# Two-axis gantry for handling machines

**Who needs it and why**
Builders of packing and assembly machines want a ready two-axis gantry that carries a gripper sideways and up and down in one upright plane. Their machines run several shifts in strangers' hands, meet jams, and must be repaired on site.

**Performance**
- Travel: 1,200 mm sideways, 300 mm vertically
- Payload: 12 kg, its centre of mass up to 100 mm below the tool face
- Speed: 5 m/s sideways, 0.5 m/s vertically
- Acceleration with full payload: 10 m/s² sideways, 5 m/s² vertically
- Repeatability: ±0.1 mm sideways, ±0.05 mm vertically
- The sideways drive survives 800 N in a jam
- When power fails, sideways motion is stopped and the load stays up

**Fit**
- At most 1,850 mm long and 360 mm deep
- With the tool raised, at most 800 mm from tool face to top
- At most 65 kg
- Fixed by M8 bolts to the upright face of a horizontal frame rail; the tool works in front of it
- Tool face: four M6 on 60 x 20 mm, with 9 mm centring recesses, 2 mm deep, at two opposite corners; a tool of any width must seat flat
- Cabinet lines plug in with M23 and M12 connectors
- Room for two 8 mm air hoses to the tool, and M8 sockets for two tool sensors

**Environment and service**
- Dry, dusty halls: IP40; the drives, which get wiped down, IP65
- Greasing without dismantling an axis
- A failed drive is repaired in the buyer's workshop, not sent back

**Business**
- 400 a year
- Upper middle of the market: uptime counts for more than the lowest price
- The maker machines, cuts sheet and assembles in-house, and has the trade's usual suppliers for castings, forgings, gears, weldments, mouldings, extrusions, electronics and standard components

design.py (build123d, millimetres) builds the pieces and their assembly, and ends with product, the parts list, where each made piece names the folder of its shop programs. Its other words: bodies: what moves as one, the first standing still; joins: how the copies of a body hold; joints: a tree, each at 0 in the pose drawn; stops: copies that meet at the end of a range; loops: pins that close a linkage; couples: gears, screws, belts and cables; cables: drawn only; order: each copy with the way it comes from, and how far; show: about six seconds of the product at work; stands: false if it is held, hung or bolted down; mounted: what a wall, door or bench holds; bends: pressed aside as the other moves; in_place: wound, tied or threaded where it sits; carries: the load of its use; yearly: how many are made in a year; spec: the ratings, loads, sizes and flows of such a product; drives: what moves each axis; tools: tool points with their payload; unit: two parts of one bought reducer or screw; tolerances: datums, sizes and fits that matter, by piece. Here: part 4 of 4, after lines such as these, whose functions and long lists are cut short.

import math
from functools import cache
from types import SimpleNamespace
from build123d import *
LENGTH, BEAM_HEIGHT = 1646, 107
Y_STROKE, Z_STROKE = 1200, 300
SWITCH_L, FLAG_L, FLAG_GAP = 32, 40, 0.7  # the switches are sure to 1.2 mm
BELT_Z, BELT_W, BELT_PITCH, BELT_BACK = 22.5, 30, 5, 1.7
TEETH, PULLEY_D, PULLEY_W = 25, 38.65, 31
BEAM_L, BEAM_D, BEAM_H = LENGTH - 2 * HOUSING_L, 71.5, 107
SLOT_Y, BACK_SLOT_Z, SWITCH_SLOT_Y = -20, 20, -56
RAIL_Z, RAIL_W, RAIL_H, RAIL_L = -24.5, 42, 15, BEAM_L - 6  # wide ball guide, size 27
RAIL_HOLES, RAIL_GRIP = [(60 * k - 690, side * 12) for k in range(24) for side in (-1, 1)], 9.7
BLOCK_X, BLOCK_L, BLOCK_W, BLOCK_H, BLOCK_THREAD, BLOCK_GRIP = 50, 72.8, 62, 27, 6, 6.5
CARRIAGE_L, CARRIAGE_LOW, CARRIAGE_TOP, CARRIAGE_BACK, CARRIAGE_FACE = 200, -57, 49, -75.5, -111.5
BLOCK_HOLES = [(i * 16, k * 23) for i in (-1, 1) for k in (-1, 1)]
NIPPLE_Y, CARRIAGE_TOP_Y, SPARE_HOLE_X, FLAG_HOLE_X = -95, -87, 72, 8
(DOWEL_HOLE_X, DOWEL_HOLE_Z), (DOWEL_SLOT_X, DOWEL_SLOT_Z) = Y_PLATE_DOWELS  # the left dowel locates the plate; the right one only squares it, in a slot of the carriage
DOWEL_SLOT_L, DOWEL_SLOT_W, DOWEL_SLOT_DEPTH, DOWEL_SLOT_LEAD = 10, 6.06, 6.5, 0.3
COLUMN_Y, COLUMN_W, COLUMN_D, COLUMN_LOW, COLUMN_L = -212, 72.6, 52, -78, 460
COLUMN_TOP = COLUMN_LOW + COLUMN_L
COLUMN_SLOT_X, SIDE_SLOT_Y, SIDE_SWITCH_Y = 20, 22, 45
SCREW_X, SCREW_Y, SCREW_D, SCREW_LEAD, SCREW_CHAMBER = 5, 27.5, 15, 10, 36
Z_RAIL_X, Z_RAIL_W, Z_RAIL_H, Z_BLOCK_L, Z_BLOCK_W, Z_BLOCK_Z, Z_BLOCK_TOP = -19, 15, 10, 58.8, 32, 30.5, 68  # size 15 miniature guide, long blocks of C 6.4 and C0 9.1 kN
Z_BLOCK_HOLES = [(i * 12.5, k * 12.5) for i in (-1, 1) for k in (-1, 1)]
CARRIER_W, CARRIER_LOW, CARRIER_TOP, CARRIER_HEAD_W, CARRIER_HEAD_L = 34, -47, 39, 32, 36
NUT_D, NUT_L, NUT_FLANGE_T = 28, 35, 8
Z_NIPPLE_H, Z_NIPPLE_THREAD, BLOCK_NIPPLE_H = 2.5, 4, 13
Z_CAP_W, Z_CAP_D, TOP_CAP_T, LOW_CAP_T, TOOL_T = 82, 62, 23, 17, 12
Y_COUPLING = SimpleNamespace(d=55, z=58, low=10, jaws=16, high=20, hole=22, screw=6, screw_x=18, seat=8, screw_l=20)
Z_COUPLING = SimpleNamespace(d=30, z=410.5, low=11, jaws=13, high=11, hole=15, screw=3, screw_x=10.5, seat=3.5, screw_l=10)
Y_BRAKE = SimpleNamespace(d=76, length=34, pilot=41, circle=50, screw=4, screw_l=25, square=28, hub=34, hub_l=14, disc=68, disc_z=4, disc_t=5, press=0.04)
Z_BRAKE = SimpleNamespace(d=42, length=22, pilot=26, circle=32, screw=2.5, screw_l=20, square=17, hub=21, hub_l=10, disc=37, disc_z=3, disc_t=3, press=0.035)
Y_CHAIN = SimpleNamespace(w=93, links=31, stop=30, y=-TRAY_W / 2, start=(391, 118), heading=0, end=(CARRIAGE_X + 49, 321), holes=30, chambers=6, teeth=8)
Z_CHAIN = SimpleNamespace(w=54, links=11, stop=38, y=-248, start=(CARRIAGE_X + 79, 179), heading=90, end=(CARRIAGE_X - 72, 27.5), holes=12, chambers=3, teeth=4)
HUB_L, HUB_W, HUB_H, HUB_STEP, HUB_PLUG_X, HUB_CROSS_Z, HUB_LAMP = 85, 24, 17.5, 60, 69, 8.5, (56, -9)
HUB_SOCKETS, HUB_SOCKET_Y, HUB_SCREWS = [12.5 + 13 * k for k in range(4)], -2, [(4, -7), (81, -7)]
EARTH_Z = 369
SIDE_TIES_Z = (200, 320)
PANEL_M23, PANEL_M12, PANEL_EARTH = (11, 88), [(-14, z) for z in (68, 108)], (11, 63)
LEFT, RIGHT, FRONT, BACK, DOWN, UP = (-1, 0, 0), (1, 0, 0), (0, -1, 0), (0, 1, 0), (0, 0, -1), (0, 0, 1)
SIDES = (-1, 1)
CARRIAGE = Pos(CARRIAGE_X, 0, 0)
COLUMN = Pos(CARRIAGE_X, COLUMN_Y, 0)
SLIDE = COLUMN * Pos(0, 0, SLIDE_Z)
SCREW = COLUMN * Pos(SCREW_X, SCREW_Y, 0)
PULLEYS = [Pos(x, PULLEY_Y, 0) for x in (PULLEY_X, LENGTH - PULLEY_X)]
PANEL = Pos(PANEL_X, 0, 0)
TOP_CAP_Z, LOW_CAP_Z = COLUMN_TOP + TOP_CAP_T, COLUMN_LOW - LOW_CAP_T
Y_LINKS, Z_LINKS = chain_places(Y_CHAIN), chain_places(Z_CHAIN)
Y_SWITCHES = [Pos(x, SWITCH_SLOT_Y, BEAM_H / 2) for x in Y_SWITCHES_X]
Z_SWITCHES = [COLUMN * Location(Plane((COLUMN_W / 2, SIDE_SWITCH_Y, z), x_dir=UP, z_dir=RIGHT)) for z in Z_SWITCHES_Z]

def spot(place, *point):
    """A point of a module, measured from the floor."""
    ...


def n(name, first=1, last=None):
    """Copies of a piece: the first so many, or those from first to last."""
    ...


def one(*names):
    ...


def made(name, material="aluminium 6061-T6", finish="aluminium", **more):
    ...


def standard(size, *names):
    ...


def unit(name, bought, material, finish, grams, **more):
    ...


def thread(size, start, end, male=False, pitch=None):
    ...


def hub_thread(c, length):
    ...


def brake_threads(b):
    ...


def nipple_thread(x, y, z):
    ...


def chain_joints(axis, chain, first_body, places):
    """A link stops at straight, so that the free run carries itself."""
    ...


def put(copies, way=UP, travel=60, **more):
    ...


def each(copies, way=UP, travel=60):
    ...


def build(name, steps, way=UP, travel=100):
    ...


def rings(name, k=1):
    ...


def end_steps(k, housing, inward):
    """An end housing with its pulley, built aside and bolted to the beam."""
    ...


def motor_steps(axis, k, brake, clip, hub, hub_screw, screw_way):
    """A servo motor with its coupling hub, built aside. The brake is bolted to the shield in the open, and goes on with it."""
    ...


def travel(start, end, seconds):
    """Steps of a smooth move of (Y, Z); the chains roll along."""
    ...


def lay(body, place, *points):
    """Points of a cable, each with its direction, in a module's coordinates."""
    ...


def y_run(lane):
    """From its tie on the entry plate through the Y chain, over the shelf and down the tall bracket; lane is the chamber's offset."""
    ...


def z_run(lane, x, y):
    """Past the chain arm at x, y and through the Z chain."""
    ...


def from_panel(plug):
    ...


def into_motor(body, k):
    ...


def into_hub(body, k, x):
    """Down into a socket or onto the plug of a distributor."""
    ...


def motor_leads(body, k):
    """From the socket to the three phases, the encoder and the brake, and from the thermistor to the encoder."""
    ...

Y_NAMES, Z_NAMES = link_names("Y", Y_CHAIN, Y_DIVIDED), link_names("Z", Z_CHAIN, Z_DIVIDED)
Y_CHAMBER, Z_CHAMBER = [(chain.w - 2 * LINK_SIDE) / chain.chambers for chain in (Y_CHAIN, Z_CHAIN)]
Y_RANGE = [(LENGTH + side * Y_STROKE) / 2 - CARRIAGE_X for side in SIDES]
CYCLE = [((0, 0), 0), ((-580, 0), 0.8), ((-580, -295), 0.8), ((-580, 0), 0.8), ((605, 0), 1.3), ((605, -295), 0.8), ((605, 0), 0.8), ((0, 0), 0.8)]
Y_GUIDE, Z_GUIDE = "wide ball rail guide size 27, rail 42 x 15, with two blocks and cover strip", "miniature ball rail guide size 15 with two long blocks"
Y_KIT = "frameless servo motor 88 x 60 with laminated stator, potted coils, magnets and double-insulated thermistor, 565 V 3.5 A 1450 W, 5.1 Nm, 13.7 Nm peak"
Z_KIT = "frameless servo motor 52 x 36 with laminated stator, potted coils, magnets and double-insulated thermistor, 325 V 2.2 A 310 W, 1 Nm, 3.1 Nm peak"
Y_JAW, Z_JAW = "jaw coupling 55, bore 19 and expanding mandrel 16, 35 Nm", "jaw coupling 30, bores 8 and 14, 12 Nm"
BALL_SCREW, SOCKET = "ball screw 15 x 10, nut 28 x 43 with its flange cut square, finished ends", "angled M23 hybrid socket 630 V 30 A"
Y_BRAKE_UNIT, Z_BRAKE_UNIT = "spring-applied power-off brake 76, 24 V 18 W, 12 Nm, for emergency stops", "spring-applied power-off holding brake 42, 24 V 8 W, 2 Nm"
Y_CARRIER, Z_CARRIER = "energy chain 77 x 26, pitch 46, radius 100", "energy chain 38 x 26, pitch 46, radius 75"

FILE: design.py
STEEL, STAINLESS, BLACK, CHAIN_GREY, EXTRUDED = "bearing steel 100Cr6", "stainless steel 304", "#3c3e3d plastic", "#404241 plastic", "aluminium 6063-T6"
LAMINATIONS = "electrical steel M270-35A"

product = {
    "name": "Two-axis linear gantry",
    "yearly": 400,
    "pieces": {
        **{k: v for name in ("Beam", "Z profile", "Tray", "Tray post", "Foot", "Y motor case", "Z motor case") for k, v in made(name, EXTRUDED).items()},
        **{k: v for name in ("Drive housing", "Idler housing", "Y carriage", "Y adapter plate", "Z adapter plate", "Y coupling housing", "Y motor plate", "Y motor flange",
                             "Y motor shield", "Y motor lid", "Z motor flange", "Z motor shield", "Z motor lid", "Z slide", "Nut carrier", "Top cap", "Low cap", "Tool plate",
                             "Z coupling housing", "Z motor plate", "Distributor plate", "Clamp plate", "Tension block", "Belt driver", "Pulley flange") for k, v in made(name).items()},
        **{k: v for name in ("Tall bracket", "Entry plate", "Chain arm", "Chain hook", "Connector plate", "Band clamp") for k, v in made(name, STAINLESS, "stainless steel").items()},
        **made("Y flag", "steel DC01", "zinc steel"), **made("Z flag", "steel DC01", "zinc steel"),
        **made("Pulley", "stainless steel 303", "stainless steel"),
        **made("Y motor shaft", "stainless steel 303", "stainless steel"), **made("Z motor shaft", "stainless steel 303", "stainless steel"),  # non-magnetic, for the encoders
        **made("Belt cap", "acetal (POM)", "#008fd8 plastic"), **made("Opening cover", "TPE", BLACK), **made("Band shoe", "acetal (POM)", "black plastic"),
        **made("Buffer", "rubber NBR", "black rubber"), **made("Encoder board", "FR4", "green"),
        **standard("ISO4762 M2x6", "Board screw"), **standard("ISO4762 M2.5x8", "Socket screw"), **standard("ISO4762 M2.5x20", "Brake screw"),
        **standard("ISO4762 M3x5", "Z flag screw"), **standard("ISO4762 M3x8", "Z block screw", "Band screw"), **standard("ISO4762 M3x10", "Z hub screw"),
        **standard("ISO4762 M3x12", "Z rail screw", "Z flange screw", "Shoe screw"), **standard("ISO4762 M3x20", "Distributor screw"), **standard("ISO4762 M3x35", "Z shield screw"),
        **standard("ISO4762 M4x12", "Carrier screw", "Y flange screw"), **standard("ISO4762 M4x16", "Ball nut screw", "Y rail screw"), **standard("ISO4762 M4x25", "Y brake screw"),
        **standard("ISO4762 M4x60", "Z housing screw"), **standard("ISO4762 M4x35", "Y shield screw"),
        **standard("ISO4762 M5x8", "Hook screw"), **standard("ISO4762 M5x10", "Upper plate screw"), **standard("ISO4762 M5x12", "Lower plate screw", "Arm screw"),
        **standard("ISO4762 M5x14", "Slide screw", "Tool plate screw"), **standard("ISO4762 M5x20", "Z motor screw"),
        **standard("ISO4762 M5x25", "Low cap screw", "Clamp screw"), **standard("ISO4762 M5x30", "Top cap screw"), **standard("ISO4762 M5x45", "Post screw"),
        **standard("ISO4762 M6x12", "Y block screw"), **standard("ISO4762 M6x16", "Adapter screw"), **standard("ISO4762 M6x20", "Y hub screw"), **standard("ISO4762 M6x35", "Foot screw"),
        **standard("ISO4762 M6x45", "Y housing screw"), **standard("ISO4762 M6x110", "Housing screw"), **standard("ISO4762 M8x25", "Y motor screw"),
        **standard("ISO4762 M6x25", "Tension lock screw"), **standard("ISO4762 M8x45", "Driver screw"), **standard("ISO4026 M5x5", "Grease plug"),
        **standard("ISO7380 M4x8", "Y flag screw", "Tie mount screw"), **standard("ISO7380 M5x6", "Earth screw"), **standard("ISO7380 M5x10", "Sheet screw"), **standard("ISO7380 M5x12", "Panel screw"),
        **standard("ISO10642 M4x10", "Bracket screw"), **standard("ISO10642 M5x16", "Tray end screw"), **standard("ISO10642 M5x20", "Y motor plate screw", "Chain end screw"),
        **standard("ISO4026 M3x4", "Switch screw"), **standard("ISO4026 M3x6", "Lid screw"), **standard("ISO4026 M6x20", "Tension screw"), **standard("ISO4017 M8x40", "Levelling screw"),
        **standard("ISO10511 M3", "Distributor nut"), **standard("ISO7040 M5", "Chain end nut"), **standard("ISO4035 M8", "Levelling nut"),
        **standard("ISO7089 M6", "Tension lock washer"), **standard("ISO7089 M5", "Earth washer"),
        **standard("ISO2338 5x10", "Slide dowel"), **standard("ISO2338 5x12", "Beam dowel"), **standard("ISO2338 6x12", "Adapter dowel", "Driver dowel"), **standard("ISO2338 8x10", "Foot dowel"),
        **standard("ISO2338 4x10", "Carrier dowel"), **standard("ISO2338 4x12", "Cap dowel"), **standard("MAGNET 6x2.5", "Encoder magnet"),
        **standard("ORING 88x1", "Y case seal"), **standard("ORING 52x1", "Z case seal"),
        **standard("ORING 59x1.5", "Y lid seal"), **standard("ORING 35x1.5", "Z lid seal"), **standard("ORING 16x1.5", "Socket seal"),
        **standard("BEARING 6005", "Pulley bearing inner", "Pulley bearing outer"), **standard("BEARING 608", "Floating bearing inner", "Floating bearing outer"),
        **standard("BEARING 6204", "Y front bearing inner", "Y front bearing outer"), **standard("BEARING 6202", "Y rear bearing inner", "Y rear bearing outer"),
        **standard("BEARING 6002", "Z front bearing inner", "Z front bearing outer"), **standard("BEARING 608", "Z rear bearing inner", "Z rear bearing outer"),
        **unit("Thrust bearing inner", "angular contact ball bearing 7000", STEEL, "steel", 9), **unit("Thrust bearing outer", "angular contact ball bearing 7000", STEEL, "steel", 11),
        **unit("Locknut", "self-locking shaft nut GUK M10 x 0.75", "steel C45", "zinc steel", 7, threads=[thread(10, (0, 0, 0), (0, 0, 7.6), pitch=0.75)]),
        **unit("Bearing shim", "shim ring DIN 988 20 x 26 x 0.5", "steel DC01", "steel", 0.8),
        **{k: v for name, size, grams in (("Retaining ring", "472 47 x 1.75", 6), ("Z retaining ring", "472 32 x 1.2", 2.2), ("Y shaft circlip", "471 20 x 1.2", 1.3),
                                         ("Z shaft circlip", "471 15 x 1", 0.7), ("Screw circlip", "471 8 x 0.8", 0.2))
           for k, v in unit(name, f"circlip DIN {size}", "spring steel", "blackened steel", grams, flexible=True).items()},
        **unit("Board spacer", "nylon spacer 2.2 x 5 x 1", "PA6", "white plastic", 0.02), **unit("Lead sleeve", "silicone insulating sleeving 5 x 0.5, 4 kV", "silicone", "red rubber", 0.2),
        **unit("Y wave spring", "wave spring washer 35 x 29, 3 high when free", "spring steel", "blackened steel", 1), **unit("Z wave spring", "wave spring washer 22 x 17, 2.7 high when free", "spring steel", "blackened steel", 0.5),
        **unit("Y shaft seal", "radial shaft seal 20 x 30 x 5", "rubber NBR", "black rubber", 4), **unit("Z shaft seal", "radial shaft seal 15 x 24 x 5", "rubber NBR", "black rubber", 3),
        **unit("Belt", "toothed belt HTD 5M, 30 wide, glass cord", "rubber CR", "#3d3f3e rubber", 360),
        **unit("Y rail", Y_GUIDE, STEEL, "stainless steel", 6700), **unit("Rail cover", Y_GUIDE, "stainless spring steel 301", "stainless steel", 130),
        **unit("Y block", Y_GUIDE, STEEL, "steel", 350, threads=[thread(6, (x, y, BLOCK_H), (x, y, BLOCK_H - BLOCK_THREAD)) for x, y in BLOCK_HOLES]),
        **unit("Z rail", Z_GUIDE, STEEL, "steel", 485),
        **unit("Z block", Z_GUIDE, STEEL, "steel", 92, threads=[thread(3, (x, y, 16), (x, y, 12)) for x, y in Z_BLOCK_HOLES] + [nipple_thread(Z_BLOCK_L / 2, 0, BLOCK_NIPPLE_H)]),
        **unit("Ball screw", BALL_SCREW, STEEL, "steel", 640, threads=[thread(10, (0, 0, Z_COUPLING.z), (0, 0, TOP_CAP_Z - 4), True, 0.75)]),
        **unit("Ball nut", BALL_SCREW, STEEL, "steel", 160, threads=[nipple_thread(CARRIER_W / 2 - Z_NIPPLE_H, SIDE_SLOT_Y - SCREW_Y, NUT_FLANGE_T / 2)]),
        **unit("Z grease nipple", "funnel grease nipple M3", "brass C360", "nickel", 0.5, threads=[thread(3, (0, 0, 0), (0, 0, -Z_NIPPLE_THREAD), True)]),
        **unit("Cover band", "polyurethane cover band 14 x 0.5", "TPU", "#3d3f3e plastic", 4, flexible=True),
        **unit("Grease nipple", "funnel grease nipple M6 with feed tube", "free-cutting steel 11SMnPb30", "blackened steel", 3, threads=[thread(6, (0, 0, 0), (0, 0, -7), True)]),
        **unit("Y stator", Y_KIT, LAMINATIONS, "steel", 1400), **unit("Y winding", Y_KIT, "copper", "copper", 700), **unit("Y rotor", Y_KIT, "steel DC01", "blackened steel", 690),
        **unit("Z stator", Z_KIT, LAMINATIONS, "steel", 300), **unit("Z winding", Z_KIT, "copper", "copper", 140), **unit("Z rotor", Z_KIT, "steel DC01", "blackened steel", 120),
        **unit("Y brake body", Y_BRAKE_UNIT, "mild steel S235", "zinc steel", 780, threads=brake_threads(Y_BRAKE)),
        **unit("Y brake disc", Y_BRAKE_UNIT, "bakelite", "black plastic", 25), **unit("Y brake hub", Y_BRAKE_UNIT, "steel C45", "blackened steel", 46),
        **unit("Brake body", Z_BRAKE_UNIT, "mild steel S235", "zinc steel", 145, threads=brake_threads(Z_BRAKE)),
        **unit("Brake disc", Z_BRAKE_UNIT, "bakelite", "black plastic", 4), **unit("Brake hub", Z_BRAKE_UNIT, "steel C45", "blackened steel", 13),
        **unit("Y mandrel hub", Y_JAW, "aluminium 7075-T6", "aluminium", 110), **unit("Y spider", Y_JAW, "TPU", "red plastic", 18),
        **unit("Y clamp hub", Y_JAW, "aluminium 7075-T6", "aluminium", 125, threads=hub_thread(Y_COUPLING, Y_COUPLING.high)),
        **unit("Z screw hub", Z_JAW, "aluminium 7075-T6", "aluminium", 22, threads=hub_thread(Z_COUPLING, Z_COUPLING.low)), **unit("Z spider", Z_JAW, "TPU", "red plastic", 4),
        **unit("Z motor hub", Z_JAW, "aluminium 7075-T6", "aluminium", 19, threads=hub_thread(Z_COUPLING, Z_COUPLING.high)),
        **unit("Socket flange", "M23 socket flange 25 x 25", "zinc", "aluminium", 25), **unit("Socket insert", SOCKET, "PA6-GF30 V0", "black plastic", 6),
        **unit("Motor socket", SOCKET, "zinc", "aluminium", 85),
        **unit("Motor plug", "straight M23 hybrid cable plug with click-on quick lock, 630 V 30 A", "zinc", "aluminium", 120),
        **unit("Motor feed-through", "M23 hybrid panel feed-through 630 V 30 A", "brass C360", "nickel", 70, threads=[thread(20, (0, 0, 0), (0, 0, -10), True, 1.5)]),
        **unit("Signal feed-through", "M12 panel feed-through, 8 pins, 30 V 2 A", "brass C360", "nickel", 35, threads=[thread(16, (0, 0, 0), (0, 0, -10), True, 1.5)]),
        **unit("Motor feed-through nut", "gland locknut M20 x 1.5", "brass C360", "nickel", 4.5, threads=[thread(20, (0, 0, 0), (0, 0, 3), pitch=1.5)]),
        **unit("Signal feed-through nut", "gland locknut M16 x 1.5", "brass C360", "nickel", 3, threads=[thread(16, (0, 0, 0), (0, 0, 3), pitch=1.5)]),
        **unit("Distributor", "sensor distributor 24 V 2 A, four M8 sockets and M12 plug", "PBT-GF30", "#d8d9d8 plastic", 60, inside="black plastic"),
        **unit("Socket cap", "M8 blanking cap", "PA6", "black plastic", 0.6),
        **unit("Switch", "inductive proximity switch for slot 8 with 3-core cable, 24 V PNP 150 mA", "PBT-GF30", "black plastic", 3, threads=[thread(3, (0, 0, 0), (0, 0, -4.8))]),
        **unit("Tie mount", "screw-on cable tie mount 22 x 15", "PA6", "#b8bab9 plastic", 1.5),
        **unit("Slot nut", "slot nut 8 M5 with earthing ridges", "mild steel S235", "zinc steel", 9, threads=[thread(5, (0, 0, -3.5), (0, 0, -9.5))]),
        **unit("Foot slot nut", "slot nut 8 M6", "mild steel S235", "zinc steel", 11, threads=[thread(6, (0, 0, -3.5), (0, 0, -9.5))]),
        **unit("Z slot nut", "slot nut 5 M5 with earthing ridges", "mild steel S235", "zinc steel", 3, threads=[thread(5, (0, 0, -0.1), (0, 0, -6.1))]),
        **unit("Side slot nut", "slot nut 5 M4", "mild steel S235", "zinc steel", 3, threads=[thread(4, (0, 0, -0.1), (0, 0, -6.1))]),
        **unit("Y link", Y_CARRIER, "PA6-GF30", CHAIN_GREY, 42), **unit("Y divided link", Y_CARRIER, "PA6-GF30", CHAIN_GREY, 44),
        **unit("Y chain fixed end", Y_CARRIER, "PA6-GF30", CHAIN_GREY, 50), **unit("Y chain moving end", Y_CARRIER, "PA6-GF30", CHAIN_GREY, 50),
        **unit("Z link", Z_CARRIER, "PA6-GF30", CHAIN_GREY, 34), **unit("Z divided link", Z_CARRIER, "PA6-GF30", CHAIN_GREY, 35),
        **unit("Z chain fixed end", Z_CARRIER, "PA6-GF30", CHAIN_GREY, 35), **unit("Z chain moving end", Z_CARRIER, "PA6-GF30", CHAIN_GREY, 35),
    },
    "bodies": {
        "frame": one("Beam"),
        "carriage": one("Y carriage", "Y flag", "Y adapter plate", "Z adapter plate", "Z slide", "Nut carrier", "Ball nut", "Z flag", "Tall bracket", "Chain arm", "Y chain moving end", "Z chain fixed end")
        + one("Belt driver", "Tension screw") + n("Driver screw", 2) + n("Driver dowel", 2) + n("Carrier dowel", 2) + n("Band shoe", 2) + n("Shoe screw", 2) + n("Z grease nipple", 3)
        + n("Y block", 2) + n("Y block screw", 8) + n("Clamp plate", 2) + n("Tension block", 2) + n("Clamp screw", 4) + n("Tension lock washer", 2) + n("Tension lock screw", 2)
        + n("Grease nipple", 2) + n("Y flag screw", 2) + n("Adapter screw", 12) + n("Adapter dowel", 4) + n("Z block", 2) + n("Z block screw", 8) + n("Slide screw", 4)
        + n("Slide dowel", 2) + n("Carrier screw", 4) + n("Ball nut screw", 4) + n("Z flag screw", 2) + n("Bracket screw", 4) + n("Arm screw", 2) + n("Tie mount", 2)
        + n("Tie mount screw", 2) + n("Chain end screw", 2) + n("Chain end nut", 2) + n("Chain end screw", 5, 6) + n("Chain end nut", 5, 6),
        "column": one("Z profile", "Z rail", "Cover band", "Top cap", "Low cap", "Tool plate", "Z coupling housing", "Z motor plate", "Z motor flange", "Z motor case", "Z motor shield",
                      "Z motor lid", "Z stator", "Z winding", "Z front bearing outer", "Z rear bearing outer", "Z wave spring", "Z shaft seal", "Brake body", "Floating bearing outer",
                      "Distributor plate", "Chain hook", "Z chain moving end", "Bearing shim", "Z retaining ring", "Motor plug", "Grease plug")
        + ["Lead sleeve-2", "Z lid seal-1", "Socket seal-2"] + n("Z case seal", 2) + n("Board spacer", 3, 4) + n("Cap dowel", 4)
        + n("Buffer", 3, 4) + n("Z rail screw", 12) + n("Thrust bearing outer", 2) + n("Band clamp", 2) + n("Band screw", 4) + n("Top cap screw", 4) + n("Low cap screw", 4)
        + n("Tool plate screw", 4) + n("Z housing screw", 4) + n("Brake screw", 3) + n("Z shield screw", 4) + n("Z flange screw", 4) + n("Z motor screw", 4)
        + ["Encoder board-2", "Socket flange-2", "Motor socket-2", "Socket insert-2", "Lid screw-2"] + n("Side slot nut", 2) + n("Tie mount", 3, 4) + n("Tie mount screw", 3, 4)
        + n("Board screw", 3, 4) + n("Socket screw", 5, 8) + n("Z slot nut", 8) + n("Earth washer", 2) + n("Earth screw", 2) + n("Upper plate screw", 2) + n("Lower plate screw", 2)
        + n("Distributor", 2, 3) + n("Distributor screw", 3, 6) + n("Socket cap", 3, 4) + n("Switch", 3, 4) + n("Switch screw", 3, 4) + n("Hook screw", 4)
        + n("Chain end screw", 3, 4) + n("Chain end nut", 3, 4),
        "Y drive train": one("Pulley", "Y mandrel hub", "Y spider", "Y clamp hub", "Y hub screw", "Y motor shaft", "Y rotor", "Y front bearing inner", "Y rear bearing inner", "Encoder magnet")
        + one("Y shaft circlip", "Y brake hub", "Y brake disc") + n("Pulley flange", 2) + n("Pulley bearing inner", 2),
        "idler": ["Pulley-2"] + n("Pulley flange", 3, 4) + n("Pulley bearing inner", 3, 4),
        "Z drive train": one("Ball screw", "Locknut", "Floating bearing inner", "Screw circlip", "Z screw hub", "Z spider", "Z motor hub", "Z motor shaft", "Z rotor", "Z front bearing inner",
                             "Z rear bearing inner", "Z shaft circlip", "Brake hub", "Brake disc") + n("Thrust bearing inner", 2) + n("Z hub screw", 2) + ["Encoder magnet-2"],
        **{f"{axis} link {k + 1}": [name] for axis, names in (("Y", Y_NAMES), ("Z", Z_NAMES)) for k, name in enumerate(names)},
    },
    "joins": [
        *[[f"Pulley bearing inner-{k}", f"Pulley-{(k + 1) // 2}", "press"] for k in range(1, 5)],
        *[[f"Beam dowel-{k}", "Beam-1", "press"] for k in range(1, 5)], *[[f"Foot dowel-{k}", f"Foot-{k}", "press"] for k in range(1, 5)],
        *[[f"Adapter dowel-{k}", "Y adapter plate-1", "press"] for k in range(1, 5)], *[[f"Slide dowel-{k}", "Z adapter plate-1", "press"] for k in (1, 2)],
        *[[f"Driver dowel-{k}", "Belt driver-1", "press"] for k in (1, 2)], *[[f"Carrier dowel-{k}", "Z slide-1", "press"] for k in (1, 2)],
        *[[f"Cap dowel-{k}", "Z profile-1", "press"] for k in range(1, 5)],
        *[[f"{piece}-{k}", f"{housing} housing-1", how] for piece, how in (("Belt cap", "snap"), ("Opening cover", "snap"), ("Buffer", "press"), ("Retaining ring", "snap"))
          for k, housing in ((1, "Drive"), (2, "Idler"))],
        ["Opening cover-3", "Idler housing-1", "snap"], ["Buffer-3", "Low cap-1", "press"], ["Buffer-4", "Top cap-1", "press"],
        *[[f"{axis} {a}-1", f"{axis} {b}-1", how] for axis in "YZ" for a, b, how in (
            ("stator", "motor case", "glue"), ("rotor", "motor shaft", "glue"), ("front bearing inner", "motor shaft", "press"), ("rear bearing inner", "motor shaft", "press"),
            ("shaft seal", "motor flange", "press"), ("shaft circlip", "motor shaft", "snap"))],
        ["Retaining ring-3", "Y motor flange-1", "snap"], ["Z retaining ring-1", "Z motor flange-1", "snap"],
        ["Lead sleeve-1", "Y motor shield-1", "press"], ["Lead sleeve-2", "Z motor shield-1", "press"],
        ["Y brake hub-1", "Y motor shaft-1", "press"], ["Brake hub-1", "Z motor shaft-1", "press"],
        *[[f"Motor socket-{k}", f"Socket flange-{k}", "press"] for k in (1, 2)],  # sold as one, with the elbow swivelling on the flange
        ["Motor plug-1", "Motor socket-2", "snap"],
        ["Encoder magnet-1", "Y motor shaft-1", "glue"], ["Encoder magnet-2", "Z motor shaft-1", "glue"],
        ["Y mandrel hub-1", "Pulley-1", "press"],  # it slides in, and its own cone screw spreads it
        ["Y clamp hub-1", "Y motor shaft-1", "clamp"], ["Z motor hub-1", "Z motor shaft-1", "clamp"], ["Z screw hub-1", "Ball screw-1", "clamp"],
        ["Floating bearing inner-1", "Ball screw-1", "press"], ["Screw circlip-1", "Ball screw-1", "snap"],
        *[[f"Socket cap-{k}", f"Distributor-{(k + 1) // 2}", "press"] for k in range(1, 5)],
    ],
    "joints": [
        {"name": "Y", "type": "slide", "on": "frame", "moves": "carriage", "at": spot(CARRIAGE, 0, -BEAM_D - RAIL_H / 2, RAIL_Z), "axis": RIGHT, "range": Y_RANGE},
        {"name": "Z", "type": "slide", "on": "carriage", "moves": "column", "at": spot(SLIDE, Z_RAIL_X, COLUMN_D + Z_RAIL_H / 2, 0), "axis": UP, "range": [-Z_STROKE, 0]},
        {"name": "Y motor", "type": "hinge", "on": "frame", "moves": "Y drive train", "at": spot(PULLEYS[0], 0, 0, BELT_Z), "axis": UP},
        {"name": "idler", "type": "hinge", "on": "frame", "moves": "idler", "at": spot(PULLEYS[1], 0, 0, BELT_Z), "axis": UP},
        {"name": "Z motor", "type": "hinge", "on": "column", "moves": "Z drive train", "at": spot(SCREW, 0, 0, COLUMN_TOP + 12), "axis": UP},
        *chain_joints("Y", Y_CHAIN, "frame", Y_LINKS), *chain_joints("Z", Z_CHAIN, "column", Z_LINKS),
    ],
    "loops": [{"between": [f"Y link {Y_CHAIN.links}", "carriage"], "at": spot(Y_LINKS[-1], 0, 0, 0), "axis": FRONT},
              {"between": [f"Z link {Z_CHAIN.links}", "carriage"], "at": spot(Z_LINKS[-1], 0, 0, 0), "axis": FRONT}],
    "stops": [{"joint": "Y", "at": Y_RANGE[0], "between": ["Belt driver-1", "Buffer-1"]}, {"joint": "Y", "at": Y_RANGE[1], "between": ["Belt driver-1", "Buffer-2"]},
              {"joint": "Z", "at": 0, "between": ["Nut carrier-1", "Buffer-3"]}, {"joint": "Z", "at": -Z_STROKE, "between": ["Ball nut-1", "Buffer-4"]}],
    "couples": [
                {"follows": "Y motor", "drive": "Y", "ratio": 360 / (TEETH * BELT_PITCH), "between": ["Pulley-1", "Clamp plate-1"], "belt": "Belt-1"},
                {"follows": "idler", "drive": "Y motor", "ratio": 1, "between": ["Pulley-2", "Pulley-1"], "belt": "Belt-1"},
                {"follows": "Z motor", "drive": "Z", "ratio": 360 / SCREW_LEAD, "between": ["Ball screw-1", "Ball nut-1"], "unit": True}],
    "bends": [*[["Cover band-1", copy] for copy in one("Nut carrier") + n("Band shoe", 2)],  # the band lifts as the slide passes, and the shoes lay it down
              *[["Belt-1", copy] for copy in one("Belt driver") + n("Driver screw", 2) + n("Driver dowel", 2) + n("Clamp plate", 2) + n("Clamp screw", 4)]],
    "drives": [{"joint": "Y", "by": ["Y stator-1", "Y rotor-1"], "rated": 250, "peak": 680, "speed": 5000, "brake": True},
               {"joint": "Z", "by": ["Z stator-1", "Z rotor-1"], "rated": 560, "peak": 1750, "speed": 500, "brake": True}],
    "tools": [{"on": "Tool plate-1", "at": spot(COLUMN, 0, Z_CAP_D / 2, LOW_CAP_Z - TOOL_T), "payload_kg": 12}],
    # Supply. The cabinet's cables plug into the Y motor's socket, the entry distributor and the feed-throughs of the connector plate.
    #   Y drive, 565 V DC link, 3.5 A rated and 12 A peak: the Y socket, and on to winding, thermistor and encoder
    #   Z drive, 325 V DC link, 2.2 A rated and 8 A peak: hybrid cable 4 x 0.75 mm2 through both chains to the Z socket, winding, thermistor and encoder
    #   Each drive has its fuse in the cabinet, limits the current, and stops on the thermistor
    #   Brakes, 24 V from each drive's safe brake output, 0.75 A on Y and 0.33 A on Z: one pair of each hybrid cable
    #   Encoders, 5 V 40 mA from each drive, and RS-485: two pairs of each hybrid cable
    #   Switches, 24 V from the controller, fused at 2 A: two on Y to the entry distributor, two on Z to the right distributor; the left one serves the tool
    #   Earth: each socket bonds its earth pin to the motor; a 4 mm2 lead runs from the connector plate's earth screw through both chains to the Z profile's
    #   The stop button and the guard round the gantry, wired in the cabinet in two channels, call safe stop 1: both drives brake on a monitored ramp
    #     (Y in 0.2 s from 5 m/s), then the brakes fall and safe torque off follows. The guard stays locked until then.
    #   On a power cut or a drive's trip the brakes fall at once, in 30 ms, and Y's stops the carriage with 600 N. The controller keeps Y under a braking curve
    "cables": [
        {"d": 10, "finish": "black rubber", "through": from_panel(PANEL_M23) + lay("frame", Pos(), ((173, -54, 104), (1, -0.1, 0.4))) + y_run(2.5 * Y_CHAMBER) + z_run(Z_CHAMBER, 742, -158)
         + lay("column", COLUMN, ((62, 4, 73), (-0.5, 1, 0)), ((48, 32, 106), UP), *[((47, SIDE_SLOT_Y, z), UP) for z in SIDE_TIES_Z], ((50, 47, 360), (0, 1, 1)),
               ((42, 72, 392), (-0.7, 0.35, 1)), ((16, 79, 428), (-0.6, 0.25, 1))) + into_motor("column", 1)},
        {"d": 5, "finish": "grey rubber", "through": from_panel(PANEL_M12[1]) + lay("frame", Pos(), ((146, -62, 109), (1, -0.5, 0))) + y_run(0.5 * Y_CHAMBER) + z_run(0, 745, -184)
         + lay("column", COLUMN, ((42, -10, 50), DOWN), ((40, -10, -28), DOWN), ((39, -36, -62), FRONT), ((29, -53, -64.5), LEFT)) + into_hub("column", 2, HUB_PLUG_X)},
        {"d": 5, "finish": "grey rubber", "through": from_panel(PANEL_M12[0]) + lay("frame", Pos(), ((135, -60, 92), (0.7, -0.6, 0.6)), ((172, -75, 109), RIGHT)) + y_run(-0.5 * Y_CHAMBER) + z_run(-Z_CHAMBER, 745, -190)
         + lay("column", COLUMN, ((46, -14, 45), DOWN), ((40, -16, -45), DOWN), ((38, -40, -76), (-0.3, -1, 0)), ((0, -55, -68), LEFT)) + into_hub("column", 1, HUB_PLUG_X)},

        {"d": 3.5, "finish": "black rubber", "through": lay("frame", PANEL, ((PANEL_EARTH[0], -3, PANEL_EARTH[1]), FRONT), ((PANEL_EARTH[0] + 4, -46, 82), (0.2, -0.7, 0.7)), ((44, -61, 106), RIGHT))
         + y_run(1.5 * Y_CHAMBER) + z_run(0.35 * Z_CHAMBER, 745, -172)
         + lay("column", COLUMN, ((66, -10, 84), (-0.5, 1, 0)), ((44, 12, 110), UP), *[((45, 13, z), UP) for z in SIDE_TIES_Z], ((40, -2, 355), (-0.5, -0.3, 1)), ((COLUMN_SLOT_X + 4, -2.5, EARTH_Z - 2), (-1, 0, 0.5)))},
        {"d": 2.9, "finish": "grey rubber", "through": lay("frame", Y_SWITCHES[0], ((-SWITCH_L / 2, 0, -3), LEFT), ((-32, 0, 0), (-1, 0, 0.5)), ((-40, 28, 10), (0, 1, 0.3)))
         + lay("frame", Pos(), ((196, 4, 100), UP), ((203, -10, 150), (0.2, -1, 0.8)), ((214, -66, 169), FRONT)) + into_hub("frame", 0, HUB_SOCKETS[2])},
        {"d": 2.9, "finish": "grey rubber", "through": lay("frame", Y_SWITCHES[1], ((SWITCH_L / 2, 0, -3), RIGHT), ((32, 0, 1), (1, 0, 0.4)), ((40, 16, 3), BACK), ((36, 50, 3), BACK), ((31, 59, -12), DOWN))
         + lay("frame", Pos(), ((1455, 2.5, BACK_SLOT_Z), (-1, -0.2, 0)), ((1420, -6, BACK_SLOT_Z), LEFT), ((265, -6, BACK_SLOT_Z), LEFT), ((230, 2.5, BACK_SLOT_Z), (-1, 0.2, 0)),
               ((212, 3.5, 2 * BACK_SLOT_Z), (-0.2, 0, 1)), ((204, 4, 100), UP), ((211, -10, 150), (0.2, -1, 0.8)), ((227, -66, 169), FRONT))
         + into_hub("frame", 0, HUB_SOCKETS[3])},
        {"d": 2.9, "finish": "grey rubber", "through": lay("column", Z_SWITCHES[0], ((-SWITCH_L / 2, 0, -3), LEFT), ((-32, 0, 1), (-1, 0, 0.5)))
         + lay("column", COLUMN, ((41, 10, -58), FRONT), ((30, -42, -47), LEFT)) + into_hub("column", 2, HUB_SOCKETS[3])},
        {"d": 2.9, "finish": "grey rubber", "through": lay("column", Z_SWITCHES[1], ((SWITCH_L / 2, 0, -3), RIGHT), ((32, 0, 1), (1, 0, 0.5)))
         + lay("column", COLUMN, ((40, 36, 364), FRONT), *[((45, 31, z), DOWN) for z in SIDE_TIES_Z[::-1]], ((38.5, 30, 150), DOWN), ((38.5, 30, -5), DOWN), ((40, 0, -34), FRONT), ((30, -42, -34), LEFT))
         + into_hub("column", 2, HUB_SOCKETS[2])},
        *motor_leads("frame", 0), *motor_leads("column", 1),
    ],
    "order": [
        {"put": one("Beam")},
        *each(n("Slot nut", 4)[::-1] + n("Foot slot nut", 4)[::-1] + n("Slot nut", 9, 10)[::-1], LEFT, BEAM_L),
        put(["Switch-1"], LEFT, 150), put(["Switch-2"], RIGHT, 150), put(n("Switch screw", 2), UP, 10),
        put(one("Y rail"), FRONT, 30), put(n("Y rail screw", len(RAIL_HOLES)), FRONT, 40), put(one("Rail cover"), FRONT, 10), put(["Y block-1"], LEFT, 800), put(["Y block-2"], RIGHT, 800),
        *end_steps(1, "Drive housing", RIGHT), *end_steps(2, "Idler housing", LEFT),
        *build("driver", [{"put": one("Belt driver")}, put(n("Driver dowel", 2), FRONT, 15)], FRONT, 60),
        put(n("Clamp plate", 2), FRONT, 50), {"put": one("Belt"), "in_place": "threaded"}, put(n("Tension block", 2), FRONT, 40), put(n("Clamp screw", 4), FRONT, 40),
        put(one("Y carriage"), FRONT, 50), put(n("Y block screw", 8), FRONT, 30), put(n("Driver screw", 2), FRONT, 60),
        put(one("Grease nipple"), LEFT, 20), put(["Tension screw-1", "Grease nipple-2"], RIGHT, 30),
        put(n("Tension lock washer", 2), FRONT, 10), put(n("Tension lock screw", 2), FRONT, 40), put(one("Y flag"), UP, 20), put(n("Y flag screw", 2), UP, 20),
        put(n("Belt cap", 2), FRONT, 30), put(n("Opening cover", 2), DOWN, 10), put(["Opening cover-3"], UP, 10),
        put(one("Y mandrel hub", "Y spider")), put(one("Y coupling housing")), put(n("Y housing screw", 4)), put(one("Y motor plate"), UP, 20), put(n("Y motor plate screw", 4), UP, 30),
        *build("Y motor", motor_steps("Y", 1, "Y brake", "Retaining ring-3", "Y clamp hub-1", "Y hub screw-1", (math.sin(math.radians(60)), -0.5, 0))), put(n("Y motor screw", 4), UP, 30),
        *[step for k in range(1, 5) for step in build(f"foot {k}", [{"put": [f"Foot-{k}"]}, put([f"Foot dowel-{k}"], UP, 15)], DOWN, 20)], put(n("Foot screw", 4), DOWN, 50),
        put(n("Levelling nut", 4), DOWN, 10), put(n("Levelling screw", 4), DOWN, 50),
        put(n("Tray post", 4), UP, 20), put(one("Tray"), UP, 40), put(n("Slot nut", 7, 8), LEFT, 180), put(n("Post screw", 4)), put(n("Slot nut", 5, 6), LEFT, 40),
        put(one("Entry plate"), UP, 40), put(n("Sheet screw", 2), UP, 12), put(one("Distributor"), UP, 20), put(n("Distributor screw", 2), UP, 30), put(n("Distributor nut", 2), DOWN, 8),
        put(n("Socket cap", 2), UP, 10),
        *build("connectors", [{"put": one("Connector plate")}, put(one("Motor feed-through") + n("Signal feed-through", 2), BACK, 30),
                              put(one("Motor feed-through nut") + n("Signal feed-through nut", 2), FRONT, 20), put(["Earth washer-3"], FRONT, 10), put(["Earth screw-3"], FRONT, 15)], BACK, 30),
        put(n("Panel screw", 2), BACK, 15),
        *build("Y adapter", [{"put": one("Y adapter plate")}, put(n("Adapter dowel", 2), BACK, 15), put(n("Adapter dowel", 3, 4), FRONT, 15)], FRONT, 20), put(n("Adapter screw", 4), FRONT, 30),
        put(one("Tall bracket"), FRONT, 150), put(n("Bracket screw", 4), FRONT, 20),
        *build("Z axis", [
            {"put": one("Z profile")}, put(n("Z slot nut", 2), DOWN, 120), *[put(n("Z slot nut", k, k + 1), UP, 270) for k in (3, 5, 7)], *each(n("Side slot nut", 2), UP, 200),
            put(["Switch-3"], DOWN, 100), put(["Switch-4"], UP, 100), put(n("Switch screw", 3, 4), RIGHT, 10),
            put(one("Z rail"), BACK, 20), put(n("Z rail screw", 12), BACK, 30), put(["Z block-2"], DOWN, 150), put(["Z block-1"], DOWN, 100),
            put(["Z grease nipple-1"], DOWN, 10), put(["Z grease nipple-2"], UP, 10), put(n("Cap dowel", 2), UP, 10), put(n("Cap dowel", 3, 4), DOWN, 10),
            *build("screw", [{"put": one("Ball screw", "Ball nut")}, put(["Z grease nipple-3"], RIGHT, 10), put(one("Nut carrier"), DOWN, 150), put(n("Ball nut screw", 4), UP, 25)], DOWN, 520),
            put(one("Grease plug"), RIGHT, 20),
            put(one("Cover band"), BACK, 20), put(n("Band clamp", 2), BACK, 10), put(n("Band screw", 4), BACK, 15),
            *build("slide", [{"put": one("Z slide")}, put(n("Carrier dowel", 2), FRONT, 25), put(n("Band shoe", 2), FRONT, 20), put(n("Shoe screw", 2), BACK, 20)], BACK, 30),
            put(n("Z block screw", 8) + n("Carrier screw", 4), BACK, 20), put(one("Z flag"), RIGHT, 10), put(n("Z flag screw", 2), RIGHT, 15),
            *build("top cap", [{"put": one("Top cap")}, put(["Buffer-4"], DOWN, 10)]), put(n("Top cap screw", 4), UP, 40),
            put(rings("Thrust bearing", 1)), put(rings("Thrust bearing", 2)), put(one("Locknut"), UP, 30), put(one("Bearing shim"), UP, 30),
            *build("low cap", [{"put": one("Low cap")}, put(["Buffer-3"], UP, 10)], DOWN), put(n("Low cap screw", 4), DOWN, 40),
            put(rings("Floating bearing"), DOWN, 20), put(one("Screw circlip"), DOWN, 10), put(one("Tool plate"), DOWN, 20), put(n("Tool plate screw", 4), DOWN, 30),
            put(one("Z coupling housing"), UP, 30), *build("screw hub", [{"put": one("Z screw hub", "Z spider")}, put(one("Z hub screw"), BACK, 30)]),
            put(one("Z motor plate"), UP, 20), put(n("Z housing screw", 4), UP, 80),
            *build("Z motor", motor_steps("Z", 2, "Brake", "Z retaining ring-1", "Z motor hub-1", "Z hub screw-2", (math.sin(math.radians(60)), -0.5, 0))), put(n("Z motor screw", 4), UP, 30),
            *build("Z adapter", [{"put": one("Z adapter plate")}, put(n("Slide dowel", 2), FRONT, 15)], BACK, 20), put(n("Slide screw", 4), BACK, 30),
            put(n("Earth washer", 2), FRONT, 10), put(n("Earth screw", 2), FRONT, 15), put(one("Distributor plate"), FRONT, 20), put(n("Upper plate screw", 2) + n("Lower plate screw", 2), FRONT, 25),
            put(n("Distributor", 2, 3), FRONT, 20), put(n("Distributor screw", 3, 6), FRONT, 30), put(n("Socket cap", 3, 4), FRONT, 10),
            put(one("Chain hook"), FRONT, 20), put(n("Hook screw", 4), FRONT, 15), put(n("Tie mount", 3, 4), RIGHT, 10), put(n("Tie mount screw", 3, 4), RIGHT, 15),
            put(one("Z chain moving end"), RIGHT, 20), put(n("Chain end screw", 3, 4), RIGHT, 30), put(n("Chain end nut", 3, 4), LEFT, 12),
        ], FRONT, 150), put(n("Adapter screw", 5, 12), FRONT, 30),
        *build("chain arm", [{"put": one("Chain arm")}, put(one("Z chain fixed end"), LEFT, 20), put(n("Chain end screw", 5, 6), LEFT, 30), put(n("Chain end nut", 5, 6), RIGHT, 12)], LEFT, 60),
        put(n("Arm screw", 2), FRONT, 15), put(n("Tie mount", 2), LEFT, 10), put(n("Tie mount screw", 2), LEFT, 15),
        put(one("Y chain fixed end"), UP, 40), put(n("Tray end screw", 2), UP, 25), put(one("Y chain moving end"), UP, 20), put(n("Chain end screw", 2), UP, 30), put(n("Chain end nut", 2), DOWN, 12),
        *[{"put": [name], "in_place": "opened"} for name in Z_NAMES + Y_NAMES], put(one("Motor plug"), DOWN, 20),
    ],
    "show": [step for (start, _), (end, seconds) in zip(CYCLE, CYCLE[1:]) for step in travel(start, end, seconds)],
    "carries": [{"on": ["Tool plate-1"], "newtons": 120}],
    "stands": False,
    "mounted": n("Foot", 4),
    "tolerances": {"Y carriage": {  # the dowel slot's flanks, from the face, the round dowel hole and the top
        "datums": [[0, CARRIAGE_FACE, DOWEL_HOLE_Z], [DOWEL_HOLE_X, CARRIAGE_FACE + DOWEL_SLOT_DEPTH / 2, DOWEL_HOLE_Z], [0, CARRIAGE_TOP_Y, CARRIAGE_TOP]],
        "features": [{"at": [DOWEL_SLOT_X, CARRIAGE_FACE + DOWEL_SLOT_DEPTH / 2, DOWEL_SLOT_Z + side * DOWEL_SLOT_W / 2], "place": 0.02} for side in SIDES]}},
    "spec": {"grams": 54000,
             "size": [LENGTH, None, None], "ip": 40,
             "loads": [{"joint": "Y", "newtons": 800}]},
}
